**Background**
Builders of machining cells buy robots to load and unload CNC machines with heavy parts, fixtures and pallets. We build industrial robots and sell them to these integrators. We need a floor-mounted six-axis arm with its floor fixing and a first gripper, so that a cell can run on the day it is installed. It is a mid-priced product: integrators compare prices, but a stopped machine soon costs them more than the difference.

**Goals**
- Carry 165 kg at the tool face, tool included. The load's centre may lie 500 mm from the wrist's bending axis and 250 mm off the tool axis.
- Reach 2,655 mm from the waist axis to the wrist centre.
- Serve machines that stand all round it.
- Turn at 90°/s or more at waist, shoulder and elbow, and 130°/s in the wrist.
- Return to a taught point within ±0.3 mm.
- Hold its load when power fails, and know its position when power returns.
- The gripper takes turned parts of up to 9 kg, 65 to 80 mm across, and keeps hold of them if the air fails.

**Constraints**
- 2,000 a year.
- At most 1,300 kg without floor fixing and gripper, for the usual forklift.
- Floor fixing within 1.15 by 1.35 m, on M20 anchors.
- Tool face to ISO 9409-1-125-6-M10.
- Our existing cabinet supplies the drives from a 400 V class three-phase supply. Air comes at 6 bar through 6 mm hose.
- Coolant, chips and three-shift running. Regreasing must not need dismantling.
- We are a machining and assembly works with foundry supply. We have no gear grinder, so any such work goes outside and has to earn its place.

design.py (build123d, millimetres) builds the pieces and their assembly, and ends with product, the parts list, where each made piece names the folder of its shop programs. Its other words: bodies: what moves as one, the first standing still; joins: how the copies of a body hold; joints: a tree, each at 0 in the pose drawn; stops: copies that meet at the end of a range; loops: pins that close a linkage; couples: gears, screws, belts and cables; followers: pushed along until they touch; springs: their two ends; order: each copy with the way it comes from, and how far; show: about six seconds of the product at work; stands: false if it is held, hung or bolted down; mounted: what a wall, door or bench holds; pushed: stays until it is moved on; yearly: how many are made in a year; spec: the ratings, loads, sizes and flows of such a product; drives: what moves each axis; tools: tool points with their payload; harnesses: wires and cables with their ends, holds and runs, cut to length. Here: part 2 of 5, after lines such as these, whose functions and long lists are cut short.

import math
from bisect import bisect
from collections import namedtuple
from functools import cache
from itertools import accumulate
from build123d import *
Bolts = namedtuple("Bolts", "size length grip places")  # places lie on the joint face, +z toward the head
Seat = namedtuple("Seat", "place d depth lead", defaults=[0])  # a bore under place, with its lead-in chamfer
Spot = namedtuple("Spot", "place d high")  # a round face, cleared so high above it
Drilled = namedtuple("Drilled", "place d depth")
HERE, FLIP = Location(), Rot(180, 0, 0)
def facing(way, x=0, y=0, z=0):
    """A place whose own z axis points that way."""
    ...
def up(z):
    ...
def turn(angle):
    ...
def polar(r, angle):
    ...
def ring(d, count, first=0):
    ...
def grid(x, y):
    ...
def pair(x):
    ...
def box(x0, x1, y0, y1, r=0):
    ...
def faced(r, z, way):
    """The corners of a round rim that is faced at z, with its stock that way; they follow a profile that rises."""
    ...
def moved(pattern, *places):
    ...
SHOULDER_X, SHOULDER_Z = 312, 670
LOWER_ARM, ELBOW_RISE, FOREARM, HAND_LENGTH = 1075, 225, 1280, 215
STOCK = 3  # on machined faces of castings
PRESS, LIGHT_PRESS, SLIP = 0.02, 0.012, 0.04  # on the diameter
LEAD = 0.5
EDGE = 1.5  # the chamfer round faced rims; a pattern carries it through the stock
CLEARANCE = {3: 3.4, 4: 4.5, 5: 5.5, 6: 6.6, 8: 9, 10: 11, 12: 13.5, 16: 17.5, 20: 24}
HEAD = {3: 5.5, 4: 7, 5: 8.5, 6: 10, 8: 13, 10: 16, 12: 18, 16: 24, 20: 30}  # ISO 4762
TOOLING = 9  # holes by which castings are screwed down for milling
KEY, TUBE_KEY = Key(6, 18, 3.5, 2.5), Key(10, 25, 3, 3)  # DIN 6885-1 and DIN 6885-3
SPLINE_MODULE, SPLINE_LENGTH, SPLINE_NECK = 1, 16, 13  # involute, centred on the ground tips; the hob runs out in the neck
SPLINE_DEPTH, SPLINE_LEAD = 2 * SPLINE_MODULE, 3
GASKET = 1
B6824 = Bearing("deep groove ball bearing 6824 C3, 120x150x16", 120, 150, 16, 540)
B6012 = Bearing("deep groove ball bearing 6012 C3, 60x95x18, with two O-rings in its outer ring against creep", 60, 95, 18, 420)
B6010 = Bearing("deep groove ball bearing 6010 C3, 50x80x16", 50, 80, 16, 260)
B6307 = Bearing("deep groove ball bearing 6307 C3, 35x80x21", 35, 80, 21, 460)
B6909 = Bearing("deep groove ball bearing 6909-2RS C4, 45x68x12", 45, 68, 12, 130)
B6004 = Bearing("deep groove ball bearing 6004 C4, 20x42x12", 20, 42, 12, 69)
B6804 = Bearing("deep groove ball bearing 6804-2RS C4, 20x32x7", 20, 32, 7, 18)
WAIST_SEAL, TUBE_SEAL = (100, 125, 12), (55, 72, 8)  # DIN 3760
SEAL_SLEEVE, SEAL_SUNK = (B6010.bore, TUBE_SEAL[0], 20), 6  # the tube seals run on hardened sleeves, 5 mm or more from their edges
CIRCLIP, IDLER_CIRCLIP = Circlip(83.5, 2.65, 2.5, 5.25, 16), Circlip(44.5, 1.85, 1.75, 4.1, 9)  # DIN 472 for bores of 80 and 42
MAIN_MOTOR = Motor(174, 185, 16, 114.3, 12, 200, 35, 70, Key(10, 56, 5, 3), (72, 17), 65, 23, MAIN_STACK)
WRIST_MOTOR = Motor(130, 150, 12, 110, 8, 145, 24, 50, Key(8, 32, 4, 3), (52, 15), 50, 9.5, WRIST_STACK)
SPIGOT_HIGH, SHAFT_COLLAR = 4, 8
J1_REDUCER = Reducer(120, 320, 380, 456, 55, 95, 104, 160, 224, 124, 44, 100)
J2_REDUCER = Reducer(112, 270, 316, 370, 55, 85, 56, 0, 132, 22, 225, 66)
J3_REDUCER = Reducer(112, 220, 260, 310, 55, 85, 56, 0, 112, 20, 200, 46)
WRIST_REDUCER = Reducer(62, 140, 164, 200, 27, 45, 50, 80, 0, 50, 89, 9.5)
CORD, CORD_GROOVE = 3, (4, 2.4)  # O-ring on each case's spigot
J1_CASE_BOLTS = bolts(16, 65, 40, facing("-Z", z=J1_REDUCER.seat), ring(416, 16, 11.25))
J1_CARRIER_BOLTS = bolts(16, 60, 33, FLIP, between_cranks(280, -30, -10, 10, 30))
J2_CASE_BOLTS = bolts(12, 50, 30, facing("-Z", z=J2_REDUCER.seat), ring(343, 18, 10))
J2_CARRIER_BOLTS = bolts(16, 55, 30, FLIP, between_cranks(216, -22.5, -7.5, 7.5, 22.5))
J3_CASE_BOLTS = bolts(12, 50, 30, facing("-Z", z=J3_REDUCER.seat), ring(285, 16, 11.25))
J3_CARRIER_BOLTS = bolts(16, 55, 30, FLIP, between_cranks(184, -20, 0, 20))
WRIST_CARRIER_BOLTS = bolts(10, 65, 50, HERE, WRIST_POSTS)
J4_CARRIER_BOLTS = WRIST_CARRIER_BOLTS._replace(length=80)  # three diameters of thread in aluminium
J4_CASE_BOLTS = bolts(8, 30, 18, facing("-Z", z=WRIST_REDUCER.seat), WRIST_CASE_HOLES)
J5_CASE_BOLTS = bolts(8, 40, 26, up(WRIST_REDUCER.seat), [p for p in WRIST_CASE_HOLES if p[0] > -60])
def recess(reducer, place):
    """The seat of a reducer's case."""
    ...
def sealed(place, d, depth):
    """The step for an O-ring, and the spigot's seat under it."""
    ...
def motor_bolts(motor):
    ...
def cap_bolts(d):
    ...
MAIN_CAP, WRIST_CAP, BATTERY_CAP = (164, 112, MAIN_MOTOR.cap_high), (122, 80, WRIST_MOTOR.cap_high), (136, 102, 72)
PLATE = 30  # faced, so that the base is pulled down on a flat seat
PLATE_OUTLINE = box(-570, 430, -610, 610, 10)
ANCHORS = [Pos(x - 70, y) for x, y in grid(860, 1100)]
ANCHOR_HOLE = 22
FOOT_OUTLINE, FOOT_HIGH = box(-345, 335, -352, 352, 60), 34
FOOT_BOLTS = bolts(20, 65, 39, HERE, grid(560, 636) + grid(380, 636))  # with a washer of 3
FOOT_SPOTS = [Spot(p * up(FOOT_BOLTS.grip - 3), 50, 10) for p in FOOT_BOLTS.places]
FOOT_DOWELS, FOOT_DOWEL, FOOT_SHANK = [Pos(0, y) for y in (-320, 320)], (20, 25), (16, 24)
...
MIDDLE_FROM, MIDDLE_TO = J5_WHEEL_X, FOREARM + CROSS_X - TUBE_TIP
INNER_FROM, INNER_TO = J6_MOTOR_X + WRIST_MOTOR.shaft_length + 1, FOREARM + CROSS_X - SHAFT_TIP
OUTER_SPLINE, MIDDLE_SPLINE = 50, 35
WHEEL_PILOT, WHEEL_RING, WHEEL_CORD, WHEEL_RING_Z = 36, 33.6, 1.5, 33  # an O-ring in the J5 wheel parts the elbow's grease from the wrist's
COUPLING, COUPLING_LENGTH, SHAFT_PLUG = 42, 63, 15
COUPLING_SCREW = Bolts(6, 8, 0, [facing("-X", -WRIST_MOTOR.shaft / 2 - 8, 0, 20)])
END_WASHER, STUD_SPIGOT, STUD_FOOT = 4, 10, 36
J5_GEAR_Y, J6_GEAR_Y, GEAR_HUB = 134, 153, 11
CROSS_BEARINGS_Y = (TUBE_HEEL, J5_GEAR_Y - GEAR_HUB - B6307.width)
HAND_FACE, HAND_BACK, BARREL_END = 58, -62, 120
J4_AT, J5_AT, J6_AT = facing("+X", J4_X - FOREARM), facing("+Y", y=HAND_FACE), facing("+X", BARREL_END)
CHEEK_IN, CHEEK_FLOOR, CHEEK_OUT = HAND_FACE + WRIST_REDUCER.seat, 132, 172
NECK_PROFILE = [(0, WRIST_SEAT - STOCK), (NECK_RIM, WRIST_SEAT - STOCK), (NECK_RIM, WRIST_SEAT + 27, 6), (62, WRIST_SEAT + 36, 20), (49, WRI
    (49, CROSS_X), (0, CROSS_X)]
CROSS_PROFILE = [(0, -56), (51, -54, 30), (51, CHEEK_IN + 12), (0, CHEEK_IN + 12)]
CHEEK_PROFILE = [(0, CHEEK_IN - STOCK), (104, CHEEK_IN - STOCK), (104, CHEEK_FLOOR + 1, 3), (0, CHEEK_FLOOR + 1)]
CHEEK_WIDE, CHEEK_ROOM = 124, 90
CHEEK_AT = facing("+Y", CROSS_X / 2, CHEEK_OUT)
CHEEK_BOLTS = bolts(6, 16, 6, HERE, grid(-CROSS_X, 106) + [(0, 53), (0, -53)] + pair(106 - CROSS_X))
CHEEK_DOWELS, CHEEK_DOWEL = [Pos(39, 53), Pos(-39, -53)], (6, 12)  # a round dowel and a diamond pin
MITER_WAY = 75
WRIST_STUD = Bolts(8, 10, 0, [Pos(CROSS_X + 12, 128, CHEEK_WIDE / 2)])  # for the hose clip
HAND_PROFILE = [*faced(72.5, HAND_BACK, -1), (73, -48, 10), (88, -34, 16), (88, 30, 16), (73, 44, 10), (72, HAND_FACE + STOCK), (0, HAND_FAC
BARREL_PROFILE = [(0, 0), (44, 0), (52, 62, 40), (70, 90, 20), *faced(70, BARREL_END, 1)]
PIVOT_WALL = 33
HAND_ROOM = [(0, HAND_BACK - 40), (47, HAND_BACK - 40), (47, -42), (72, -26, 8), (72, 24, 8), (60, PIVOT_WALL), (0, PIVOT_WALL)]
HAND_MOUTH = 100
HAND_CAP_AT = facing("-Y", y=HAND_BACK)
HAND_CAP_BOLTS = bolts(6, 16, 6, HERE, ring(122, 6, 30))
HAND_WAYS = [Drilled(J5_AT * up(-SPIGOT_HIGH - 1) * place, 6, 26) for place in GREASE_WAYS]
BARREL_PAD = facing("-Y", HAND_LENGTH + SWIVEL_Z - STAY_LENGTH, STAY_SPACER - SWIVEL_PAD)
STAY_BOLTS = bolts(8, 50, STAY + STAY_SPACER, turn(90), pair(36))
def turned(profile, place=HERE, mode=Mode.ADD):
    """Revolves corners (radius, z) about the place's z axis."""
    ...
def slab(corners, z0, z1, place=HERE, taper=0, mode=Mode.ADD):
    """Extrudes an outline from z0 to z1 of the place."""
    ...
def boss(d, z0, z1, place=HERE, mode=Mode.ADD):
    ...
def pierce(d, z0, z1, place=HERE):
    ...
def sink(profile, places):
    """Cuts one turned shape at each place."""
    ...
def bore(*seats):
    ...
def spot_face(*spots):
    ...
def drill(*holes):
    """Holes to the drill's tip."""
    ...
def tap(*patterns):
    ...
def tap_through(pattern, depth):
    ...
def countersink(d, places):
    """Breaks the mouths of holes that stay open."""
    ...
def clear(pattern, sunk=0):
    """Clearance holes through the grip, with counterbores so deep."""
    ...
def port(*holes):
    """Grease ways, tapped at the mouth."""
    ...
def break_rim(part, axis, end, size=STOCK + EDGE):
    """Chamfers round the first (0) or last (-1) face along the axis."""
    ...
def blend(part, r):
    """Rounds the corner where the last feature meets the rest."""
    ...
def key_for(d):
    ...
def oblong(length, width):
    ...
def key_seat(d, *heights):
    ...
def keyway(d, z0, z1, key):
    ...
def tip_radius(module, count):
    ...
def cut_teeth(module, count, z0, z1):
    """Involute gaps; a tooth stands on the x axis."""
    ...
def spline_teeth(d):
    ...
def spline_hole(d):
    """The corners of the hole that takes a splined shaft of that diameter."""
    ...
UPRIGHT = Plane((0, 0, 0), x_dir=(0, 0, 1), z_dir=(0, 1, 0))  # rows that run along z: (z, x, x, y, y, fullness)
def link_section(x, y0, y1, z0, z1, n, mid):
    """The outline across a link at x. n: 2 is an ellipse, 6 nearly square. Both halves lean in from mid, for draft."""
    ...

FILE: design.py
def even(rows, count):
    """Rows at even steps, on curves that pass through the given ones and never overshoot them."""
    steps = [math.hypot(b[0] - a[0], max(abs(v - u) for u, v in zip(a[1:5], b[1:5]))) for a, b in zip(rows, rows[1:])]
    rates = [[(v - u) / h for u, v in zip(a, b)] for a, b, h in zip(rows, rows[1:], steps)]
    slopes = [rates[0], *([2 * p * q / (p + q) if p * q > 0 else 0 for p, q in zip(a, b)] for a, b in zip(rates, rates[1:])), rates[-1]]
    out = []
    for i in range(count):
        s, k = i * sum(steps) / (count - 1), 0
        while k < len(steps) - 1 and s > steps[k]:
            s, k = s - steps[k], k + 1
        t, h = s / steps[k], steps[k]
        out.append([(1 + 2 * t) * (1 - t) ** 2 * a + t * (1 - t) ** 2 * h * p + t * t * (3 - 2 * t) * b + t * t * (t - 1) * h * q
            for a, b, p, q in zip(rows[k], rows[k + 1], slopes[k], slopes[k + 1])])
    return out


def flowing(rows, at=UPRIGHT, wall=0, mid=None, count=12):
    """A smooth solid through rows; with wall, the room inside it."""
    rows = [(x, a + wall, b - wall, c + wall, d - wall, n) for x, a, b, c, d, n in rows]
    return Solid.make_loft([at * link_section(*r, (r[3] + r[4]) / 2 if mid is None else mid) for r in even(rows, count)])


def faced_end(rows):
    """The rows of the chamfer that follows the last row, through the stock on its face."""
    (x, y0, y1, z0, z1, n), run = rows[-1], EDGE + STOCK
    return [rows[-1], (x + run, y0 + run, y1 - run, z0 + run, z1 - run, n)]


def round_top(rows):
    """Rows whose last one closes in a half round."""
    z, x0, x1, y0, y1, n = rows[-1]
    r, x = (x1 - x0) / 2, (x0 + x1) / 2
    return rows[:-1] + [(z - r + polar(r, a)[1], x - polar(r, a)[0], x + polar(r, a)[0], y0, y1, n) for a in (10, 25, 40, 55, 68, 78)]


# ================================================================ castings: the outside, the cored rooms, then the machining
@cache
def base_outside():
    with BuildPart() as part:
        slab(BASE_OUTLINE, -STOCK, BASE_HIGH, taper=BASE_DRAFT)
        fillet(part.edges().group_by(Axis.Z)[-1], 14)
        slab(FOOT_OUTLINE, -STOCK, FOOT_HIGH, taper=BASE_DRAFT)
        fillet(part.edges().filter_by_position(Axis.Z, FOOT_HIGH - 0.1, FOOT_HIGH + 0.1), 6)
        with BuildPart() as connector_box:
            slab(CONNECTOR_BOX, PANEL_X - STOCK, -270, facing("+X"))
            break_rim(connector_box, Axis.X, 0)
        turned(COLLAR)
        turned([(0, -12), (70, -12), *faced(69.5, 0, 1)], BATTERY_AT)
        for spot in FOOT_SPOTS:
            turned([(0, -6), (24, -6), *faced(23, 0, 1)], spot.place)
        turned([(0, WAIST_Z + STOCK), (164, WAIST_Z + STOCK), (168, WAIST_Z - 2), (196, WAIST_Z - 2, 4), (200, BASE_HIGH + 1), (0, BASE_HIGH + 1)], mode=Mode.SUBTRACT)
    return part.part


@cache
def base_rooms():
    with BuildPart() as part:
        inside = [(x - math.copysign(BASE_WALL, x), y - math.copysign(BASE_WALL, y), r - BASE_WALL) for x, y, r in BASE_OUTLINE]
        slab(inside, -STOCK, BASE_HIGH - 20, taper=BASE_DRAFT)
        turned([(0, BASE_CEILING - STOCK), (210, BASE_CEILING - STOCK), (232, BASE_HIGH - 20), (0, BASE_HIGH - 20)], mode=Mode.SUBTRACT)
        slab(BASE_LUG, 32, BASE_CEILING, mode=Mode.SUBTRACT)
        slab(box(-14, 14, -14, 30, 8), -80, 0, BASE_OUTLET.place, mode=Mode.SUBTRACT)
        slab(CRADLE, -CRADLE_SLOT / 2 - CRADLE_CHEEK, CRADLE_WALL, PAWL_AT, mode=Mode.SUBTRACT)
        slab(CRADLE_VEE, -CRADLE_SLOT / 2, CRADLE_SLOT / 2, PAWL_AT)
        slab(WEEP, -STOCK - 12, 5)
        boss(WAIST_PILOT.d - 2 * STOCK, 0, WAIST_Z + 40)
        slab(PANEL_WINDOW, -110, 40, PANEL_AT)
        for hole in BASE_TOOLING:
            boss(24, -FOOT_HIGH - STOCK - 12, 7 - FOOT_HIGH, hole.place)
        slab(box(-184, 184, -58, 60, 12), -110, -22, PANEL_AT)
    return part.part


FOOT_DOWEL_HOLES = [Drilled(place * up(FOOT_HIGH), FOOT_DOWEL[0], FOOT_HIGH + 8) for place in FOOT_DOWELS]


def make_base():
    with BuildPart() as part:
        add(base_outside())
        add(base_rooms(), mode=Mode.SUBTRACT)
        split(bisect_by=Plane.XY)
        split(bisect_by=Plane.YZ.offset(PANEL_X))
        spot_face(WAIST_FACE, CEILING_FACE, BATTERY_FACE, *FOOT_SPOTS)
        bore(WAIST_PILOT, DRAIN_SEAT)
        clear(FOOT_BOLTS)
        clear(moved(J1_CARRIER_BOLTS, J1_AT))
        tap(moved(PANEL_BOLTS, PANEL_AT), moved(TRUNK.screws, BASE_CLAMP), moved(EARTH_BOLT, BASE_EARTH), moved(cap_bolts(BATTERY_CAP[0]), BATTERY_AT), HOLDER_BOLTS)
        tap_through(FOOT_LIFTS, FOOT_HIGH)
        drill(BATTERY_WAY, DRAIN_WAY, PAWL_PIN_HOLE, PAWL_MOUTH, CRADLE_DRAIN, *FOOT_DOWEL_HOLES, *BASE_TOOLING)
        countersink(FOOT_LIFTS.size, FOOT_LIFTS.places)
        for hole in FOOT_DOWEL_HOLES + BASE_TOOLING:
            countersink(hole.d, [hole.place])
        pierce(PAWL_PLUG[0], -PAWL_THREAD, 2, PAWL_MOUTH.place)
        port(BASE_OUTLET)
    return part.part


@cache
def turret_outside():
    with BuildPart() as part:
        turned(DISC_PROFILE, turn(75))
        add(flowing(round_top(FAR_LEG_ROWS), count=24))
        blend(part, 14)
        add(Pos(*J1_MOTOR_XY) * flowing(BOSS_ROWS))
        blend(part, 14)
        add(Pos(*J1_MOTOR_XY) * flowing(faced_end(BOSS_ROWS), count=2))
        add(flowing(PEDESTAL_ROWS))
        blend(part, 14)
        turned(DRUM_PROFILE, facing("+Y", SHOULDER_X, 0, SHOULDER_Z) * turn(-90))
        with BuildPart() as wall:
            slab(WALL_OUTLINE, -WALL_Y[1], -WALL_Y[0], facing("-Y"))
            slab(WINDOW_OUTLINE, -WALL_Y[1], -WALL_Y[0], facing("-Y"), mode=Mode.SUBTRACT)
            fillet(wall.edges().filter_by(Plane.XZ), 12)
        for ear in EARS:
            turned([(0, -EAR_THICK - 1), (EAR_BOSS / 2 - 8, -EAR_THICK - 1), (EAR_BOSS / 2 + 8, -12), (EAR_BOSS / 2 - 2, STOCK), (0, STOCK)], ear)
        turned([(0, -74), (STOP_BOSS / 2 + 1, -72, 26), *faced(STOP_BOSS / 2, 0, 1)], STOP_AT)
        slab(DOG, DOG_ROOT, DOG_REACH, PAWL_SIDE * facing("-X", z=DISC_Z + STOCK) * turn(180))
        slab(box(-32, 32, -17, 17, 12), 0, -135, TURRET_CLAMP, taper=-2)
        turned(KERB_PROFILE)
        turned(PLINTH_PROFILE, Pos(*J1_MOTOR_XY) * turn(72))
        slab(SHELF_OUTLINE, 40, SHELF_OUT, facing("-Y"), taper=3)
        slab(PAD_OUTLINE, -PAD_HIGH - 1, 0, PAD_AT, taper=15)
    return part.part


@cache
def turret_rooms():
    with BuildPart() as part:
        j1, j2 = recess(J1_REDUCER, J1_AT), recess(J2_REDUCER, J2_AT)
        floor, ceiling = DISC_Z + j1.depth - STOCK, WAIST_BEARING_Z - 2
        gear_room = tip_radius(WAIST_MODULE, CENTRE_TEETH) + 8
        turned([(0, DISC_Z - 40), (j1.d / 2 - STOCK, DISC_Z - 40), (j1.d / 2 - STOCK, floor), (gear_room, floor), (gear_room, ceiling, 4), (54, ceiling),
            (54, KERB_TOP + 12), (0, KERB_TOP + 12)])
        turned(WELL_PROFILE, Pos(*J1_MOTOR_XY))
        boss(j2.d - 2 * STOCK, STOCK - j2.depth, 20, j2.place)
        turned([(0, -70), (126, -70), (126, HOOD_Y - MOTOR_Y - EDGE), (123, HOOD_Y - MOTOR_Y + EDGE), (120, -STOCK), (54, -STOCK), (54, 40), (0, 40)], J2_MOTOR)
        add([flowing(rows, count=8) for rows in (PEDESTAL_ROOM, FAR_LEG_POCKET)])
        boss(CORE_HOLE, 20, 130, facing("-Y", CORE_HOLE_AT[0], 0, CORE_HOLE_AT[1]))
    return part.part


TURRET_SPOTS = {
    "J1 motor": Spot(J1_MOTOR * FLIP, 250, 6), "J2 motor": Spot(J2_MOTOR * FLIP, 236, 6),
    "J2 case": Spot(recess(J2_REDUCER, J2_AT).place, 388, 6),
    "stop": Spot(STOP_AT, STOP_BOSS + 4, 6), "right ear": Spot(EARS[0], EAR_BOSS + 6, 6), "left ear": Spot(EARS[1], EAR_BOSS + 6, 6),
}
EAR_SEATS = [Seat(ear, EAR_BORE, EAR_THICK + 3, 1) for ear in EARS]
TURRET_THREADS = [moved(J1_CASE_BOLTS, J1_AT), moved(J2_CASE_BOLTS, J2_AT), moved(motor_bolts(MAIN_MOTOR), J1_MOTOR), moved(motor_bolts(MAIN_MOTOR), J2_MOTOR),
    moved(PIN_BOLTS, *EARS), STOP_BOLT, moved(STRAP_BOLTS, *STRAPS), moved(BRANCH.screws, TURRET_CLAMP), PAD_BOLTS]


def make_turret():
    with BuildPart() as part:
        add(turret_outside())
        add(turret_rooms(), mode=Mode.SUBTRACT)
        split(bisect_by=Plane.XY.offset(DISC_Z))
        spot_face(*TURRET_SPOTS.values())
        bore(recess(J1_REDUCER, J1_AT), WAIST_BEARING_SEAT, WAIST_SEAL_SEAT, *J1_MOTOR_SEAT, recess(J2_REDUCER, J2_AT), *J2_MOTOR_SEAT, *EAR_SEATS, STOP_SEAT,
            PINION_BEARING_SEAT)
        tap(*TURRET_THREADS)
        tap_through(WALL_LIFTS, WALL_Y[1] - WALL_Y[0] + PAD_HIGH)
        drill(*TURRET_TOOLING, *WALL_TOOLING)
        countersink(WALL_LIFTS.size, WALL_LIFTS.places + WALL_LIFT_ENDS)
        countersink(PAD_BOLTS.size, PAD_BOLTS.places)
        countersink(TOOLING, [hole.place for hole in WALL_TOOLING])
        port(*TURRET_INLETS, TURRET_OUTLET)
    return part.part


@cache
def lower_arm_outside():
    with BuildPart() as part:
        add(flowing(SHANK_ROWS, mid=ARM_PARTING, count=20))
        turned(HEAD_PROFILE, facing("+Y", z=LOWER_ARM) * turn(-90))
        blend(part, 20)
        turned(FOOT_PROFILE, facing("+Y") * turn(90))
        blend(part, 8)
        with BuildPart() as near_cheek:
            slab(FORK_OUTLINE, -FORK_NEAR, STOCK, FORK_AT)
            break_rim(near_cheek, Axis.Y, -1)
            chamfer(near_cheek.edges().group_by(Axis.Y)[0], EDGE)
        with BuildPart() as far_cheek:
            slab(FORK_OUTLINE, ARM_Y + 3 - HUB_Y, -FORK_NEAR - FORK_GAP, FORK_AT)
            chamfer(far_cheek.edges().filter_by(Plane.XZ), EDGE)
        front, back = (facing("+Y", x, 0, z) for x, z in STOP_LUG_AT)
        tip = [(0, STOP_LUG_Y), (STOP_LUG / 2 - 1, STOP_LUG_Y, 10)]
        turned([*tip, (STOP_LUG / 2 + 2, ARM_PARTING), (STOP_LUG / 2 - 4, 225, 24), (0, 225)], front)
        slab(oblong(*STOP_RIB), 0, 40, STOP_RIB_AT, taper=8)
        slab(STOP_WEB, -STOP_WEB_Y[1], -STOP_WEB_Y[0], facing("-Y"))
        turned([*tip, (STOP_LUG / 2 + 1, 140), (0, 140)], back)
        turned(ELBOW_STOP_BOSS, ELBOW_STOP_AT)
    return part.part


@cache
def lower_arm_rooms():
    with BuildPart() as part:
        add(flowing(SHANK_ROWS, wall=ARM_WALL, mid=ARM_PARTING, count=20))
        for z in (0, LOWER_ARM):
            pierce(310, ARM_Y, HUB_FLOOR + STOCK + 2, facing("+Y", z=z))
            boss(HUB_MOUTH, HUB_FLOOR + STOCK, HUB_Y + 40, facing("+Y", z=z))
        turned(HEAD_ROOM, facing("+Y", z=LOWER_ARM) * turn(-90))
        turned(ELBOW_STOP_BOSS, ELBOW_STOP_AT, Mode.SUBTRACT)
    return part.part


ARM_LIPS = [Spot(facing("-Y", 0, HUB_LIP, z), d, 6) for z, d in ((0, 306), (LOWER_ARM, 346))]
ARM_PILOTS = [Seat(lip.place, reducer.carrier, SPIGOT_HIGH, 1) for lip, reducer in zip(ARM_LIPS, (J2_REDUCER, J3_REDUCER))]
ARM_RIMS = [Spot(hub, 306, 6) for hub in HUBS] + [Spot(FORK_AT * Pos(12, 0), 160, 6)]
ARM_FLOORS = [Spot(facing("+Y", 0, HUB_FLOOR, z), HUB_MOUTH - 4, 8) for z in (0, LOWER_ARM)]
FORK_BORES = [Drilled(FORK_AT, 45, 80), Drilled(FORK_AT, 35, 155)]  # the near cheek and the far one
FORK_BOLTS = moved(PIN_BOLTS, FORK_AT * turn(45))


def make_lower_arm():
    with BuildPart() as part:
        add(lower_arm_outside())
        add(lower_arm_rooms(), mode=Mode.SUBTRACT)
        spot_face(*ARM_LIPS, *ARM_RIMS, *ARM_FLOORS, ELBOW_STOP_FACE)
        bore(*ARM_PILOTS, ELBOW_STOP_SEAT)
        clear(moved(J2_CARRIER_BOLTS, J2_ON_ARM))
        clear(moved(J3_CARRIER_BOLTS, J3_ON_ARM))
        tap(moved(HUB_COVER_BOLTS, *HUBS), FORK_BOLTS, moved(EARTH_BOLT, ARM_EARTH), ELBOW_STOP_BOLT)
        drill(*FORK_BORES, *ARM_TOOLING)
        mouths = [edge for edge in part.edges() for hole in ARM_TOOLING if (edge @ 0.5 - hole.place.position).length < TOOLING / 2 + 1]
        chamfer(mouths, LEAD)
    return part.part


@cache
def balancer_can_outside():
    with BuildPart() as part:
        turned(CAN_PROFILE)
        for place in TRUNNIONS:
            turned([(0, -40), (TRUNNION_BOSS / 2 + 3, -40), (TRUNNION_BOSS / 2, STOCK), (0, STOCK)], place)
            blend(part, 8)
    return part.part


@cache
def balancer_can_rooms():
    with BuildPart() as part:
        turned(CAN_ROOM)
    return part.part


TRUNNION_SEATS = [Seat(place, PIN_BUSH, BUSH_LENGTH, LEAD) for place in TRUNNIONS]
CAN_VENTS = [Drilled(Pos(x, y, 315), TOOLING, 30) for x, y in ring(182, 4, 45)]
NOSE_SEAT = Seat(up(CAN_NOSE + STOCK), ROD_BUSH, ROD_BUSH_LENGTH + ROD_WIPER[2], 1)


def make_balancer_can():
    with BuildPart() as part:
        add(balancer_can_outside())
        add(balancer_can_rooms(), mode=Mode.SUBTRACT)
        split(bisect_by=Plane.XY.offset(CAN_BACK))
        spot_face(*(Spot(place, TRUNNION_BOSS + 6, 6) for place in TRUNNIONS))
        bore(NOSE_SEAT, *TRUNNION_SEATS)
        tap(moved(LID_BOLTS, LID_AT))
        drill(*CAN_VENTS)
    return part.part


@cache
def balancer_lid_outside():
    with BuildPart() as part:
        turned(LID_PROFILE)
    return part.part


@cache
def balancer_lid_rooms():
    with BuildPart() as part:
        turned(LID_ROOM)
    return part.part


def make_balancer_lid():
    with BuildPart() as part:
        add(balancer_lid_outside())
        add(balancer_lid_rooms(), mode=Mode.SUBTRACT)
        split(bisect_by=Plane.XY)
        clear(LID_BOLTS)
    return part.part


GEARBOX_AT = facing("+X", z=ELBOW_RISE)


@cache
def elbow_housing_outside():
    with BuildPart() as part:
        slab(GEARBOX_OUTLINE, GEARBOX_BACK + 2, GEARBOX_FRONT + STOCK, GEARBOX_AT)
        fillet(part.edges().group_by(Axis.X)[0], 10)
        with BuildPart() as apron:
            slab(APRON_OUTLINE, GEARBOX_BACK + 2, GEARBOX_FRONT - 12, facing("+X"))
            fillet(apron.edges().filter_by(Plane.YZ), 8)
        with BuildPart() as web:
            slab(WEB_OUTLINE, 3 - CASE_Y, -MOTOR_Y - 6, facing("-Y"))
            fillet(web.edges().filter_by(Plane.XZ), 8)
        turned(ELBOW_DISC, facing("+Y"))
        turned(ELBOW_LUG, facing("+Y", ELBOW_LUG_AT[0], 0, ELBOW_LUG_AT[1]))
        for place, motor, deep in [(J3_MOTOR, MAIN_MOTOR, 10)] + [(place, WRIST_MOTOR, 45) for place in WRIST_MOTORS]:
            half = motor.square / 2
            slab(box(-half, half, -half, half, 12), -STOCK, deep, place)
        slab(box(-31, 31, -16, 16, 12), -26, 0, ELBOW_CLAMP)
        slab(box(-26, 26, -12, 12, 6), -12, 0, VALVE_AT)
        pierce(J3_REDUCER.flange + 8, CASE_Y + STOCK, ARM_Y + 10, facing("+Y"))
    return part.part

@cache
def elbow_housing_rooms():
    with BuildPart() as part:
        boss(WHEEL_ROOM, GEARBOX_FLOOR, GEARBOX_FRONT + 40, GEARBOX_AT)
        for d, centres in ((IDLER_ROOM, IDLER_AT), (PINION_ROOM, PINION_AT)):
            for centre in centres:
                boss(d, GEARBOX_FLOOR, GEARBOX_FRONT + 40, GEARBOX_AT * Pos(*centre))
        boss(90, GEARBOX_FLOOR, GEARBOX_FRONT + 40, GEARBOX_AT * Pos(-120, 0))
        for place in WRIST_MOTORS:
            boss(WRIST_MOTOR.spigot - 2 * STOCK, -20, 62, place)
        seat = recess(J3_REDUCER, J3_AT)
        boss(seat.d - 2 * STOCK, STOCK - seat.depth, 20, seat.place)
        boss(MAIN_MOTOR.spigot - 2 * STOCK, -20, 40, J3_MOTOR)
        slab(APRON_POCKET, GEARBOX_FLOOR - 4, GEARBOX_FRONT - 11, facing("+X"))
    return part.part


WRIST_MOTOR_SEATS = [sealed(place * FLIP, WRIST_MOTOR.spigot, depth) for place, depth in zip(WRIST_MOTORS, (30, 30, 8))]
J3_MOTOR_SEAT = sealed(J3_MOTOR * FLIP, MAIN_MOTOR.spigot, 30)
J3_CASE_FACE = Spot(recess(J3_REDUCER, J3_AT).place, J3_REDUCER.flange + 5, STOCK)
ELBOW_THREADS = [moved(J3_CASE_BOLTS, J3_AT), moved(motor_bolts(MAIN_MOTOR), J3_MOTOR), moved(motor_bolts(WRIST_MOTOR), *WRIST_MOTORS),
    moved(ROOT_BOLTS, up(ELBOW_RISE)), moved(BRANCH.screws, ELBOW_CLAMP), VALVE_BOLTS]
ELBOW_DOWELS = [Drilled(up(ELBOW_RISE) * place, DOWEL[0], 16) for place in ROOT_DOWELS]


def make_elbow_housing():
    with BuildPart() as part:
        add(elbow_housing_outside())
        add(elbow_housing_rooms(), mode=Mode.SUBTRACT)
        split(bisect_by=Plane.YZ.offset(GEARBOX_FRONT), keep=Keep.BOTTOM)
        for place, motor in [(J3_MOTOR, MAIN_MOTOR)] + [(place, WRIST_MOTOR) for place in WRIST_MOTORS]:
            half = motor.square / 2 + 1
            slab(box(-half, half, -half, half), -STOCK, 0, place, mode=Mode.SUBTRACT)
        spot_face(J3_CASE_FACE)
        bore(recess(J3_REDUCER, J3_AT), *sum(WRIST_MOTOR_SEATS, J3_MOTOR_SEAT))
        tap(*ELBOW_THREADS)
        drill(*ELBOW_DOWELS, *ELBOW_TOOLING)
        port(*ELBOW_INLETS, *ELBOW_OUTLETS)
    return part.part


@cache
def forearm_outside():
    with BuildPart() as part:
        add(flowing(FOREARM_ROWS, Plane.XY, mid=0, count=20))
        add(flowing(faced_end(FOREARM_ROWS), Plane.XY, mid=0, count=2))
        slab(GEARBOX_OUTLINE, -STOCK, ROOT_THICK, ROOT_AT)
        blend(part, 4)
        fillet(part.faces().filter_by(Plane.YZ).sort_by(Axis.X)[1].outer_wire().edges(), 2)
        break_rim(part, Axis.X, 0)
        for pad in HOSE_PADS:
            turned([(0, -19), (25, -19), (18, 0), (0, 0)], pad)
        for place in ROOT_BOLTS.places:
            turned(ROOT_PAD_PROFILE, place)
    return part.part


@cache
def forearm_rooms():
    with BuildPart() as part:
        add(flowing(FOREARM_ROWS, Plane.XY, wall=FOREARM_WALL, mid=0, count=20))
        boss(400, TUBE_BEARING_X + 36, J4_X - NOSE_THICK, facing("+X"), Mode.INTERSECT)
        boss(TUBE_WAY, GEARBOX_FRONT - 60, J4_X, facing("+X"))
        boss(WRIST_REDUCER.pilot - 2 * STOCK, J4_X - NOSE_ROOM + STOCK, J4_X + 60, facing("+X"))
    return part.part


TUBE_BEARING_SEAT = Seat(ROOT_AT * FLIP, B6010.outside - LIGHT_PRESS, TUBE_BEARING_X + B6010.width - GEARBOX_FRONT, 1)
TUBE_CIRCLIP = facing("-X", TUBE_BEARING_X)
NOSE_SEAL_SEAT = Seat(facing("+X", J4_X - NOSE_ROOM), TUBE_SEAL[1], TUBE_SEAL[2] + SEAL_SUNK, LEAD)
STUD_SEATS = [Seat(ROOT_AT * Pos(*centre) * FLIP, SHAFT, STUD_SPIGOT + 1, LEAD) for centre in IDLER_AT]
STUD_HEIGHTS = [GEARBOX_FRONT - x - (WHEEL_WIDE + B6004.width) / 2 for x in (J4_WHEEL_X, J5_WHEEL_X)]  # to the shoulder under the idler's bearing
STUD_BOLTS = [Bolts(8, length, seat.depth + high + B6004.width + END_WASHER, [seat.place * up(-seat.depth)])
    for length, seat, high in zip((55, 80), STUD_SEATS, STUD_HEIGHTS)]
TUBE_SEAL_SEAT = Seat(facing("-X", TUBE_BEARING_X + B6010.width), TUBE_SEAL[1], TUBE_SEAL[2] + SEAL_SUNK, LEAD)
J4_PILOT = Seat(facing("+X", J4_X), WRIST_REDUCER.pilot, NOSE_ROOM, LEAD)
HOSE_STUDS = Bolts(8, 10, 0, HOSE_PADS)
FOREARM_DOWELS = [Drilled(place * up(ROOT_THICK), DOWEL[0], ROOT_THICK + 8) for place in ROOT_DOWELS]


def make_forearm():
    with BuildPart() as part:
        add(forearm_outside())
        add(forearm_rooms(), mode=Mode.SUBTRACT)
        split(bisect_by=Plane.YZ.offset(GEARBOX_FRONT))
        split(bisect_by=Plane.YZ.offset(J4_X), keep=Keep.BOTTOM)
        for place in ROOT_BOLTS.places:
            pierce(ROOT_WASHER[1] + 2, ROOT_PAD, ROOT_PAD + STOCK, place)
        bore(TUBE_BEARING_SEAT, TUBE_SEAL_SEAT, J4_PILOT, NOSE_SEAL_SEAT, *STUD_SEATS)
        pierce(CIRCLIP.groove, 0, CIRCLIP.slot, TUBE_CIRCLIP)
        clear(ROOT_BOLTS)
        tap(moved(J4_CARRIER_BOLTS, J4_PILOT.place), HOSE_STUDS, *STUD_BOLTS)
        port(FOREARM_OUTLET)
        bore(*(Seat(pad, HOSE_STUDS.size, 3, 2) for pad in HOSE_PADS))
        drill(*FOREARM_DOWELS)
    return part.part


CROSS_AT = facing("+Y", CROSS_X)


@cache
def wrist_body_outside():
    with BuildPart() as part:
        turned(NECK_PROFILE, facing("+X"))
        turned(CROSS_PROFILE, CROSS_AT)
        with BuildPart() as gear_case:
            slab(oblong(CHEEK_WIDE - CROSS_X, CHEEK_WIDE), CHEEK_IN + 6 - CHEEK_OUT, STOCK, CHEEK_AT)
            fillet(gear_case.edges().group_by(Axis.Y)[0], 9)
        turned(CHEEK_PROFILE, facing("+Y"))
    return part.part


@cache
def wrist_body_rooms():
    with BuildPart() as part:
        way = MITER_WAY / 2 - 1
        turned([(0, -42), (41, -42, 24), (41, TUBE_HEEL - 8), (way, TUBE_HEEL - 8), (way, CHEEK_OUT), (0, CHEEK_OUT)], CROSS_AT)
        turned([(0, 0), (40, 0), (40, TUBE_HEEL - 8), (way, TUBE_HEEL - 8), (way, 140), (0, 140)], facing("-X", CROSS_X))
        slab(oblong(CHEEK_ROOM - CROSS_X, CHEEK_ROOM), CHEEK_FLOOR - CHEEK_OUT, 20, CHEEK_AT)
        boss(56, CHEEK_IN, CHEEK_OUT, facing("+Y"))
        for seat in (recess(WRIST_REDUCER, J4_AT), recess(WRIST_REDUCER, J5_AT)):
            boss(seat.d - 2 * STOCK, STOCK - seat.depth, 20, seat.place)
    return part.part


NECK_FLOOR = WRIST_SEAT + recess(WRIST_REDUCER, HERE).depth
NECK_SEAT = Seat(facing("-X", NECK_FLOOR), B6307.outside, CROSS_X - TUBE_HEEL - NECK_FLOOR, 1)
CROSS_SEAT = Seat(CROSS_AT * up(CHEEK_FLOOR), B6307.outside, CHEEK_FLOOR - TUBE_HEEL, 1)
MITER_WAYS = [Seat(seat.place * up(-seat.depth), MITER_WAY, 9) for seat in (NECK_SEAT, CROSS_SEAT)]
CIRCLIPS = [facing("-X", CROSS_X - TUBE_HEEL - B6307.width), CROSS_AT * up(CROSS_BEARINGS_Y[1] + B6307.width)]
J5_CASE_FACE = Spot(recess(WRIST_REDUCER, J5_AT).place, WRIST_REDUCER.flange + 3, STOCK)
SPACER_SEAT = Seat(facing("+Y", CROSS_X / 2, CHEEK_FLOOR), 30, 1)
IDLER_SEAT = Seat(SPACER_SEAT.place * up(-SPACER_SEAT.depth), SHAFT, 12, LEAD)
CHEEK_DOWEL_HOLES = [Drilled(CHEEK_AT * place, CHEEK_DOWEL[0], 9) for place in CHEEK_DOWELS]


def make_wrist_body():
    with BuildPart() as part:
        add(wrist_body_outside())
        add(wrist_body_rooms(), mode=Mode.SUBTRACT)
        split(bisect_by=Plane.YZ.offset(WRIST_SEAT))
        split(bisect_by=Plane(CHEEK_AT), keep=Keep.BOTTOM)
        for axis, end in ((Axis.X, 0), (Axis.Y, -1)):
            break_rim(part, axis, end, LEAD)
        spot_face(J5_CASE_FACE)
        bore(recess(WRIST_REDUCER, J4_AT), recess(WRIST_REDUCER, J5_AT), NECK_SEAT, CROSS_SEAT, *MITER_WAYS, SPACER_SEAT, IDLER_SEAT)
        for place in CIRCLIPS:
            pierce(CIRCLIP.groove, 0, CIRCLIP.slot, place)
        clear(moved(J5_CASE_BOLTS, J5_AT), sunk=6)
        tap(moved(J4_CASE_BOLTS, J4_AT), moved(CHEEK_BOLTS, CHEEK_AT), WRIST_STUD)
        drill(*CHEEK_DOWEL_HOLES)
    return part.part


@cache
def tilting_housing_outside():
    with BuildPart() as part:
        turned(HAND_PROFILE, facing("+Y") * turn(180))
        turned(BARREL_PROFILE, facing("+X"))
        blend(part, 6)
        slab(box(-10, 10, -28, 28, 9), -14, 0, BARREL_PAD)
    return part.part


@cache
def tilting_housing_rooms():
    with BuildPart() as part:
        turned(HAND_ROOM, facing("+Y") * turn(180))
        turned([(0, 0), (31, 0), (31, 70), (37, 85), (37, BARREL_END + 40), (0, BARREL_END + 40)], facing("+X"))
    return part.part


HAND_FACES = [Spot(J5_AT, 176, 14), Spot(HAND_CAP_AT, 146, 6)]
HAND_PILOTS = [Seat(place, WRIST_REDUCER.pilot, SPIGOT_HIGH + 1, LEAD) for place in (J5_AT, J6_AT)]
HAND_MOUTH_SEAT = sealed(HAND_CAP_AT, HAND_MOUTH, 24)
PIVOT_SEAT_Y = SMALL_MITER.back + SHIM / 2
PIVOT_HUB_ROOM = Seat(facing("-Y", y=PIVOT_WALL), SMALL_MITER.hub + 4, PIVOT_SEAT_Y - PIVOT_WALL)
PIVOT_BEARING_SEAT = Seat(facing("-Y", y=PIVOT_SEAT_Y), B6804.outside - LIGHT_PRESS, TUBE_TIP + B6804.width - PIVOT_SEAT_Y, LEAD)
PIVOT_WAY = Seat(J5_AT * up(-SPIGOT_HIGH - 1), 28, 22)


def make_tilting_housing():
    with BuildPart() as part:
        add(tilting_housing_outside())
        add(tilting_housing_rooms(), mode=Mode.SUBTRACT)
        split(bisect_by=Plane.YZ.offset(BARREL_END), keep=Keep.BOTTOM)
        spot_face(*HAND_FACES)
        bore(*HAND_PILOTS, *HAND_MOUTH_SEAT, PIVOT_HUB_ROOM, PIVOT_BEARING_SEAT, PIVOT_WAY)
        tap(moved(WRIST_CARRIER_BOLTS, J5_AT, J6_AT), moved(HAND_CAP_BOLTS, HAND_CAP_AT), moved(STAY_BOLTS, BARREL_PAD))
        drill(*HAND_WAYS)
    return part.part


# ================================================================ gears and shafts
def wheel_profile(bore_d, tip, wide, hub=0, hub_high=0):
    """A gear's blank, with lead-ins at its bore."""
    r, top = bore_d / 2, wide + hub_high
    shoulder = [(hub / 2, wide), (hub / 2, top)] if hub else []
    return [(r, LEAD), (r + LEAD, 0), (tip, 0), (tip, wide), *shoulder, (r + LEAD, top), (r, top - LEAD)]


CENTRE_PROFILE = wheel_profile(B6824.bore, tip_radius(WAIST_MODULE, CENTRE_TEETH), CENTRE_WIDE, 128, CENTRE_HUB - CENTRE_WIDE)


def make_centre_gear():
    with BuildPart() as part:
        turned(CENTRE_PROFILE)
        cut_teeth(WAIST_MODULE, CENTRE_TEETH, 0, CENTRE_WIDE)
        clear(CENTRE_BOLTS, sunk=CENTRE_WIDE - CENTRE_BOLTS.grip)
    return part.part


Pinion = namedtuple("Pinion", "motor module teeth length wide shank hollow steps", defaults=[()])  # steps: (diameter, from) between shank and teeth
PINION_JOURNAL, PINION_SHOULDER = B6012.bore + PRESS, J1_MOTOR_Z - SHAFT_COLLAR - PINION_BEARING_Z
J1_PINION = Pinion(MAIN_MOTOR, WAIST_MODULE, J1_TEETH, J1_PINION_LENGTH, J1_PINION_WIDE, 59, 46,
    ((PINION_JOURNAL, PINION_SHOULDER - B6012.width - 1), (64, PINION_SHOULDER)))
J4_PINION = Pinion(WRIST_MOTOR, MODULE, PINION_TEETH, J4_WHEEL_X + WHEEL_WIDE - GEARBOX_BACK - SHAFT_COLLAR, WHEEL_WIDE, 42, 31.5)
TOOTH_LEAD = 2  # on the ends of teeth that slide into mesh
J5_PINION = J4_PINION._replace(length=J4_PINION.length - J4_WHEEL_X + J5_WHEEL_X)


def pinion_seat(pinion):
    """Where the end washer bears, just past the motor's shaft."""
    return pinion.motor.shaft_length - SHAFT_COLLAR + 1


def pinion_profile(p):
    r, tip = p.motor.shaft / 2, tip_radius(p.module, p.teeth)
    sizes = [p.shank, *(d for d, _ in p.steps)]
    steps = [corner for before, (d, z) in zip(sizes, p.steps) for corner in ((before / 2, z), (d / 2, z))]
    return [(r, LEAD), (r + LEAD, 0), (p.shank / 2 - 1, 0), (p.shank / 2, 1), *steps, (sizes[-1] / 2, p.length - p.wide), (tip, p.length - p.wide),
        (tip, p.length - TOOTH_LEAD), (tip - TOOTH_LEAD, p.length), (p.hollow / 2, p.length), (p.hollow / 2, pinion_seat(p)), (r, pinion_seat(p))]


def make_pinion(pinion):
    with BuildPart() as part:
        turned(pinion_profile(pinion))
        cut_teeth(pinion.module, pinion.teeth, pinion.length - pinion.wide, pinion.length)
        keyway(pinion.motor.shaft, 0, pinion_seat(pinion), pinion.motor.key)
    return part.part


Wheel = namedtuple("Wheel", "teeth bore wide profile")
WHEEL_TIP, CROSS_TIP = tip_radius(MODULE, WHEEL_TEETH), tip_radius(MODULE, CROSS_TEETH)
J5_JOURNAL, J5_SHOULDER = B6909.bore + PRESS, J4_WHEEL_X - J5_WHEEL_X
J5_HUB_END, J5_CORE = J5_SHOULDER + B6909.width, MIDDLE_SPLINE / 2 - SPLINE_DEPTH
J5_WHEEL_PROFILE = [(J5_CORE, 0), (WHEEL_TIP, 0), (WHEEL_TIP, WHEEL_WIDE), (26, WHEEL_WIDE), (26, J5_SHOULDER), (J5_JOURNAL / 2, J5_SHOULDER),
    (J5_JOURNAL / 2, J5_HUB_END - LEAD), (J5_JOURNAL / 2 - LEAD, J5_HUB_END), (WHEEL_PILOT / 2 + 1, J5_HUB_END), (WHEEL_PILOT / 2, J5_HUB_END - 1),
    (WHEEL_PILOT / 2, SPLINE_LENGTH + SPLINE_LEAD), (J5_CORE, SPLINE_LENGTH)]
J4_WHEEL_BORE, J4_WHEEL_SEAT = B6010.bore - PRESS, B6909.outside - LIGHT_PRESS
J4_BLANK = wheel_profile(J4_WHEEL_BORE, WHEEL_TIP, WHEEL_WIDE, 62, TUBE_BEARING_X - J4_WHEEL_X - WHEEL_WIDE)
J4_WHEEL = Wheel(WHEEL_TEETH, J4_WHEEL_BORE, WHEEL_WIDE, [(J4_WHEEL_BORE / 2, B6909.width + 1), (30, B6909.width + 1), (30, B6909.width),
    (J4_WHEEL_SEAT / 2, B6909.width), (J4_WHEEL_SEAT / 2, LEAD), (J4_WHEEL_SEAT / 2 + LEAD, 0), *J4_BLANK[2:]])
# The cheek's gears go on once their shafts are in the wrist: warmed to 140 C, they slide home with 0.015 of play or more, and no press goes through the balls
J5_GEAR = Wheel(CROSS_TEETH, B6307.bore, GEAR_WIDE, wheel_profile(B6307.bore, CROSS_TIP, GEAR_WIDE, 50, GEAR_HUB))
J6_GEAR = Wheel(CROSS_TEETH, SHAFT, GEAR_WIDE, wheel_profile(SHAFT, CROSS_TIP, GEAR_WIDE, 24, CHEEK_OUT + 1 - J6_GEAR_Y - GEAR_WIDE))
# An idler holds its bearing between a lip and a circlip. The ring turns under its load, so the seat is tight at every size of ring
IDLER_LIP, IDLER_HUB = (GEAR_WIDE - B6004.width) / 2, (56, 2)
IDLER_BORE, IDLER_CLIP_Z = B6004.outside - 0.025, IDLER_LIP + B6004.width
IDLER_PROFILE = [(18, IDLER_LIP), (18, 0), *wheel_profile(IDLER_BORE, CROSS_TIP, GEAR_WIDE, *IDLER_HUB)[2:], (IDLER_BORE / 2, IDLER_LIP)]
IDLER_GROOVE = (IDLER_CIRCLIP.groove, IDLER_CLIP_Z, IDLER_CLIP_Z + IDLER_CIRCLIP.slot)


def length_of(profile):
    return max(corner[1] for corner in profile)


def make_wheel(wheel):
    with BuildPart() as part:
        turned(wheel.profile)
        cut_teeth(MODULE, wheel.teeth, 0, wheel.wide)
        keyway(wheel.bore, 0, length_of(wheel.profile), key_for(wheel.bore))
    return part.part


def make_j5_wheel():
    with BuildPart() as part:
        turned(J5_WHEEL_PROFILE)
        cut_teeth(MODULE, WHEEL_TEETH, 0, WHEEL_WIDE)
        slab(spline_hole(MIDDLE_SPLINE), 0, J5_HUB_END, mode=Mode.SUBTRACT)
    return part.part


def make_idler():
    with BuildPart() as part:
        turned(IDLER_PROFILE)
        pierce(*IDLER_GROOVE)
        cut_teeth(MODULE, CROSS_TEETH, 0, GEAR_WIDE)
    return part.part


def stepped(steps, bore_d=0, start=0):
    """A shaft of steps (diameter, end), chamfered at both ends."""
    (first, _), (last, end) = steps[0], steps[-1]
    corners = [corner for (d, z), (following, _) in zip(steps, steps[1:]) for corner in ((d / 2, z), (following / 2, z))]
    return [(bore_d / 2, start), (first / 2 - LEAD, start), (first / 2, start + LEAD), *corners, (last / 2, end - LEAD), (last / 2 - LEAD, end), (bore_d / 2, end)]


def tip_seat(bore_d, z, way):
    """The corners of the bearing's seat in a tube's tip at z, from its mouth inward."""
    return [(TIP_SEAT / 2 + 0.3, z), (TIP_SEAT / 2, z + way * 0.3), (TIP_SEAT / 2, z + way * B6804.width), (bore_d / 2, z + way * B6804.width)]


# Each drive shaft has a gear pressed and keyed on one end, and slides into a splined hub with the other.
DriveShaft = namedtuple("DriveShaft", "d bore steps key spline grooves seat", defaults=[False])  # key, spline: (diameter, z); grooves: (diameter, from, to)
SPLINE_END, NECK_UNDER = SPLINE_LENGTH + SPLINE_NECK, 4.6 * SPLINE_MODULE
OUTER_LONG, MIDDLE_LONG, INNER_LONG = OUTER_TO - OUTER_FROM, MIDDLE_TO - MIDDLE_FROM, INNER_TO - INNER_FROM
# A seal's sleeve is pressed up to each shoulder of the outer tube, and the tube is pressed home with the first sleeve on its bearing
SLEEVES_X = (TUBE_BEARING_X + B6010.width, OUTER_TO - SPLINE_END - SEAL_SLEEVE[2])
OUTER_SHAFT = DriveShaft(54, 42, [(B6010.bore + PRESS, SLEEVES_X[0] + SEAL_SLEEVE[2] - OUTER_FROM), (54, SLEEVES_X[1] - OUTER_FROM),
    (B6010.bore + PRESS, OUTER_LONG - SPLINE_LENGTH - SPLINE_NECK / 2), (OUTER_SPLINE - SLIP, OUTER_LONG)], (B6010.bore, (TUBE_BEARING_X - OUTER_FROM) / 2),
    (OUTER_SPLINE, OUTER_LONG - SPLINE_LENGTH), [(OUTER_SPLINE - NECK_UNDER, OUTER_LONG - SPLINE_END, OUTER_LONG - SPLINE_LENGTH)])
MIDDLE_SHAFT = DriveShaft(38, 27, [(MIDDLE_SPLINE - SLIP, SPLINE_END), (WHEEL_PILOT - SLIP, 40),
    (38, MIDDLE_LONG + TUBE_TIP - TUBE_HEEL - B6307.width - SUPPORT_WASHER[2]),
    (B6307.bore + PRESS, MIDDLE_LONG - TUBE_LIP[1]), (TUBE_LIP[0], MIDDLE_LONG)], (B6307.bore, MIDDLE_LONG + TUBE_TIP - LARGE_MITER_KEY), (MIDDLE_SPLINE, 0),
    [(MIDDLE_SPLINE - NECK_UNDER, SPLINE_LENGTH, SPLINE_END), (WHEEL_RING, WHEEL_RING_Z - 1, WHEEL_RING_Z + 1)], seat=True)
# Hollow, so that it whirls at 3540 rpm; it turns at 2900 at most
INNER_SHAFT = DriveShaft(24, 10, [(SHAFT - SLIP, SPLINE_END), (24, INNER_LONG + SHAFT_TIP - TUBE_TIP - B6804.width), (SHAFT + LIGHT_PRESS, INNER_LONG)],
    (SHAFT, INNER_LONG + SHAFT_TIP - SMALL_MITER_KEY), (SHAFT, 0), [(SHAFT - NECK_UNDER, SPLINE_LENGTH, SPLINE_END)])


def drive_shaft_profile(shaft):
    corners = stepped(shaft.steps, shaft.bore)
    return corners[:-1] + tip_seat(shaft.bore, length_of(corners), -1) if shaft.seat else corners


def make_drive_shaft(shaft):
    d, start = shaft.spline
    with BuildPart() as part:
        turned(drive_shaft_profile(shaft), turn(180))
        for floor, z0, z1 in shaft.grooves:
            turned(box(floor / 2, shaft.d, z0, z1), mode=Mode.SUBTRACT)
        cut_teeth(SPLINE_MODULE, spline_teeth(d), start, start + SPLINE_LENGTH)
        key_seat(*shaft.key)
    return part.part


def stud_profile(high):
    """An elbow idler's stud, from the forearm's root face."""
    return stepped([(SHAFT - PRESS, 0), (STUD_FOOT, high - 4), (25, high), (SHAFT - LIGHT_PRESS, high + B6004.width - LEAD)], CLEARANCE[8], -STUD_SPIGOT)


J4_STUD_PROFILE, J5_STUD_PROFILE = map(stud_profile, STUD_HEIGHTS)
SHAFT_END = CHEEK_OUT + 1 + B6804.width
CROSS_TUBE_PROFILE = tip_seat(26, TUBE_TIP, 1)[::-1] + stepped([(TUBE_LIP[0], TUBE_TIP + TUBE_LIP[1]), (35 + PRESS, CROSS_BEARINGS_Y[0] + B6307.width),
    (43, CROSS_BEARINGS_Y[1]), (35 + PRESS, J5_GEAR_Y + GEAR_WIDE)], 26, TUBE_TIP)[1:]
CROSS_TUBE_KEYS = (LARGE_MITER_KEY, J5_GEAR_Y - GEAR_HUB + TUBE_KEY.length / 2)
CROSS_SHAFT_PROFILE = stepped([(SHAFT + LIGHT_PRESS, TUBE_TIP + B6804.width), (23, J6_GEAR_Y), (SHAFT + LIGHT_PRESS, SHAFT_END)], 0, SHAFT_TIP)
CROSS_SHAFT_KEYS = (SMALL_MITER_KEY, J6_GEAR_Y + LEAD + KEY.length / 2)
DRAW_THREAD = Bolts(8, 12, 0, [up(SHAFT_END)])  # a puller holds the shaft here while it draws the outer bearing on, or a gear that has cooled too soon
IDLER_PIN_PROFILE = stepped([(SHAFT + LIGHT_PRESS, J5_GEAR_Y + GEAR_WIDE - IDLER_LIP), (25, J6_GEAR_Y + IDLER_LIP), (SHAFT + LIGHT_PRESS, SHAFT_END - 1)], 0,
    CHEEK_FLOOR - 9)
COUPLING_STEP = WRIST_MOTOR.shaft_length - SHAFT_COLLAR + 1
COUPLING_SEAT = WRIST_MOTOR.shaft / 2
COUPLING_CORE = SHAFT / 2 - SPLINE_DEPTH
COUPLING_PROFILE = [(COUPLING_SEAT, LEAD), (COUPLING_SEAT + LEAD, 0), (COUPLING / 2, 0), (COUPLING / 2, COUPLING_LENGTH), (COUPLING_CORE + SPLINE_LEAD, COUPLING_LENGTH),
    (COUPLING_CORE, COUPLING_LENGTH - SPLINE_LEAD), (COUPLING_CORE, COUPLING_STEP), (COUPLING_SEAT, COUPLING_STEP)]
COUPLING_RELIEF = (33, 35, COUPLING_STEP)  # the keyway's tool and its chips run out in this groove


def make_cross_tube():
    with BuildPart() as part:
        turned(CROSS_TUBE_PROFILE, turn(180))
        key_seat(35, *CROSS_TUBE_KEYS)
    return part.part


def make_cross_shaft():
    with BuildPart() as part:
        turned(CROSS_SHAFT_PROFILE, turn(180))
        key_seat(SHAFT, *CROSS_SHAFT_KEYS)
        tap(DRAW_THREAD)
    return part.part


def make_coupling():
    with BuildPart() as part:
        turned(COUPLING_PROFILE)
        pierce(*COUPLING_RELIEF)
        keyway(WRIST_MOTOR.shaft, 0, COUPLING_STEP, WRIST_MOTOR.key)
        slab(spline_hole(SHAFT), 0, COUPLING_LENGTH, mode=Mode.SUBTRACT)
        pierce(COUPLING_SCREW.size, -COUPLING_SCREW.length - 2, 2, COUPLING_SCREW.places[0])
    return part.part


def make_turned(profile):
    """Pins, bushes, posts and the piston: one revolve."""
    with BuildPart() as part:
        turned(profile)
    return part.part


# ================================================================ balancer
def bush_profile(inside, outside, length):
    r, rim = inside / 2, (outside + 4 * PRESS) / 2
    return [(r, LEAD), (r + LEAD, 0), (rim - LEAD, 0), (rim, 1.5), (rim, length), (r + LEAD, length), (r, length - LEAD)]


EYE_BUSH_LENGTH = EYE_WIDE - 2 * EYE_WIPER[2]
PIVOT_BUSH_PROFILE, EYE_BUSH_PROFILE = bush_profile(PIN, PIN_BUSH, BUSH_LENGTH), bush_profile(PIN, PIN_BUSH, EYE_BUSH_LENGTH)
EYE_GROOVE = (PIN + 2, EYE_BUSH_LENGTH / 2 - 1.5, EYE_BUSH_LENGTH / 2 + 1.5)  # for grease
RUNNING = 0.15  # off pins and rods in bronze, which closes by half of that as it is pressed in
ROD_TAIL, ROD_NOSE = PISTON_THICK + 24, EYE_THREAD + 6
ROD_PROFILE = stepped([(ROD_THREAD, 0), (ROD - RUNNING, ROD_LENGTH), (ROD_THREAD, ROD_LENGTH + ROD_NOSE)], 0, -ROD_TAIL)
ROD_THREADS = [(-ROD_TAIL, -8), (ROD_LENGTH + ROD_NOSE, ROD_LENGTH + 5)]
PISTON_PROFILE = [(12.5, -PISTON_THICK), (PISTON / 2 - 2, -PISTON_THICK), (PISTON / 2, 2 - PISTON_THICK), (PISTON / 2, PISTON_SEAT), *spring_steps(NEST, PISTON_SEAT, 1),
    (25.5, PISTON_SEAT + 3 * SPRING_STEP), (25.5, 0), (12.5, 0)]
EYE_OUTLINE = [(-EYE_NECK, -26), (-EYE / 2 + 10, -EYE / 2, 30), (EYE / 2, -EYE / 2, EYE / 2 - 1), (EYE / 2, EYE / 2, EYE / 2 - 1), (-EYE / 2 + 10, EYE / 2, 30),
    (-EYE_NECK, 26)]
EYE_SOCKET = facing("-X", -EYE_NECK)
EYE_SEAT, EYE_MOUTH, EYE_BOLT = Seat(up(EYE_WIDE / 2), PIN_BUSH, EYE_WIDE + 1, LEAD), Seat(EYE_SOCKET, ROD_THREAD + 1, 6), Bolts(ROD_THREAD, ROD_NOSE, 0, [EYE_SOCKET])


def pin_profile(*steps):
    """A pin under its square flange."""
    return stepped([(PIN_FLANGE + 22, 0), *steps], 0, -PIN_FLANGE_THICK)


PIVOT_PIN_PROFILE = pin_profile((EAR_BORE - SLIP, EAR_FACE - TRUNNION - 0.2), (PIN - RUNNING, EAR_FACE - TRUNNION + BUSH_LENGTH - 2))
EYE_PIN_PROFILE = pin_profile((FORK_BORES[0].d - PRESS, FORK_NEAR), (PIN - RUNNING, FORK_NEAR + FORK_GAP - 2), (FORK_BORES[1].d - PRESS, HUB_Y - ARM_Y - 4))
PIN_SQUARE = ring(PIN_FLANGE * math.sqrt(2), 4)
PIN_PORT, EYE_FEED = Drilled(facing("-Z", z=-PIN_FLANGE_THICK), 9, 98), Drilled(facing("+X", PIN / 2, 0, HUB_Y - BALANCER_Y), 4, PIN / 2)
STOP_LENGTH, STOP_SINK = STOP_SUNK + STOP_HIGH, HEAD[STOP_BOLT.size] / 2 + 1
STOP_PROFILE = [*stepped([(STOP_POST - SLIP, STOP_LENGTH)], CLEARANCE[STOP_BOLT.size])[:-1], (STOP_SINK, STOP_LENGTH), (STOP_SINK, STOP_BOLT.grip),
    (CLEARANCE[STOP_BOLT.size] / 2, STOP_BOLT.grip)]


def make_pin(profile):
    with BuildPart() as part:
        turned(profile)
        slab(PIN_SQUARE, -PIN_FLANGE_THICK, length_of(profile), mode=Mode.INTERSECT)
        clear(moved(PIN_BOLTS, FLIP))
        port(PIN_PORT)
        if profile is EYE_PIN_PROFILE:
            drill(EYE_FEED)
    return part.part


def make_eye_bush():
    with BuildPart() as part:
        turned(EYE_BUSH_PROFILE)
        pierce(*EYE_GROOVE)
    return part.part


def make_rod_eye():
    with BuildPart() as part:
        slab(EYE_OUTLINE, -EYE_WIDE / 2, EYE_WIDE / 2)
        bore(EYE_SEAT, EYE_MOUTH)
        tap(EYE_BOLT)
    return part.part


def make_spring(spring):
    back, front = spring_ends(spring)
    return make_ring(spring.outside - 2 * spring.wire, spring.outside, front - back)


def make_ring(inside, outside, high):
    with BuildPart() as part:
        turned(box(inside / 2, outside / 2, 0, high))
    return part.part

# ================================================================ plates, covers and caps
def make_floor_plate():
    with BuildPart() as part:
        slab(PLATE_OUTLINE, -PLATE, 0)
        chamfer(part.edges().group_by(Axis.Z)[-1], EDGE)
        tap_through(FOOT_BOLTS, PLATE)
        sink(box(0, ANCHOR_HOLE / 2, -PLATE, 0), ANCHORS)
        sink(box(0, FOOT_SHANK[0] / 2, -PLATE, 0), FOOT_DOWELS)
    return part.part


def spots(places, d):
    return [(p.position.X, p.position.Y, d) for p in places]


STANDOFF_SHANK = 4.2
PANEL_HOLES = spots(PANEL_BOLTS.places, CLEARANCE[6]) + spots([AIR_AT], AIR_HOLE)
PANEL_WINDOWS = [(box(10.5 - span / 2, span / 2 - 10.5, -17.5, 17.5, 2), place * up(-PANEL)) for span, place in SOCKETS]


def make_connector_panel():
    with BuildPart() as part:
        slab(PANEL_OUTLINE, 0, PANEL)
        chamfer(part.edges().group_by(Axis.Z)[-1], LEAD)
        for window, place in PANEL_WINDOWS:
            slab(window, 0, PANEL, place, mode=Mode.SUBTRACT)
        for x, y, d in PANEL_HOLES + spots(BOARD_BOLTS.places, STANDOFF_SHANK):
            pierce(d, 0, PANEL, Pos(x, y))
        tap_through(SOCKET_BOLTS, PANEL)
    return part.part


def make_panel_gasket():
    with BuildPart() as part:
        slab(PANEL_OUTLINE, 0, GASKET)
        slab(PANEL_WINDOW, 0, GASKET, mode=Mode.SUBTRACT)
        clear(PANEL_BOLTS)
    return part.part


def make_battery_gasket():
    with BuildPart() as part:
        turned(box(BATTERY_GASKET / 2, BATTERY_CAP[0] / 2, 0, GASKET))
        clear(cap_bolts(BATTERY_CAP[0]))
    return part.part


def make_stop_pawl():
    with BuildPart() as part:
        slab(PAWL_OUTLINE, 0, PAWL_THICK)
        pierce(PAWL_HOLE, 0, PAWL_THICK)
    return part.part


def make_pawl_sleeve():
    with BuildPart() as part:
        slab(PAWL_SLEEVE, 0, PAWL_TIP_LENGTH)
        slab(PAWL_SLEEVE_HOLE, 0, PAWL_TIP_LENGTH, mode=Mode.SUBTRACT)
    return part.part


def make_encoder_board():
    with BuildPart() as part:
        slab(grid(*BOARD), 0, BOARD_THICK)
        sink(box(0, 1.6, 0, BOARD_THICK), [Pos(x, y) for x, y in BOARD_HOLES])
    return part.part


def make_clamp_strap():
    with BuildPart() as part:
        slab(STRAP_OUTLINE, 0, STRAP)
        clear(STRAP_BOLTS)
        tap_through(STRAP_THREADS, STRAP)
    return part.part


def upper_half(pattern):
    return pattern._replace(places=[place for place in pattern.places if place.position.Y > 0])


def hub_cover_outline():
    with BuildSketch(mode=Mode.PRIVATE) as sketch:
        Circle(HUB_COVER / 2)
        Circle(GLAND / 2 + 0.5, mode=Mode.SUBTRACT)
        split(bisect_by=Plane.ZX.offset(HUB_SEAM / 2))
    return sketch.sketch


GLAND_THREADS = upper_half(moved(GLAND_BOLTS, up(HUB_COVER_THICK)))


def make_hub_cover():
    with BuildPart() as part:
        slab(hub_cover_outline(), 0, HUB_COVER_THICK)
        clear(upper_half(HUB_COVER_BOLTS))
        tap_through(GLAND_THREADS, HUB_COVER_THICK)
    return part.part


def make_guard_tube():
    with BuildPart() as part:
        turned(GUARD_PROFILE)
        turned(box(GUARD_GROOVE / 2, GUARD_SPIGOT, 0, CORD_GROOVE[0]), up(GUARD_GROOVE_Z), Mode.SUBTRACT)
        clear(moved(GUARD_BOLTS, up(SPIGOT_HIGH + GUARD_BOLTS.grip)))
    return part.part


COVER_SEATS = [Seat(Pos(x, 0) * FLIP, B6804.outside, B6804.width + 1, LEAD) for x, _ in pair(-CROSS_X)] + [Seat(FLIP, SHAFT, B6804.width + 1, LEAD)]
COVER_RELIEFS = [Seat(seat.place * up(-seat.depth), 27, 1) for seat in COVER_SEATS[:2]]
COVER_EDGE = 2
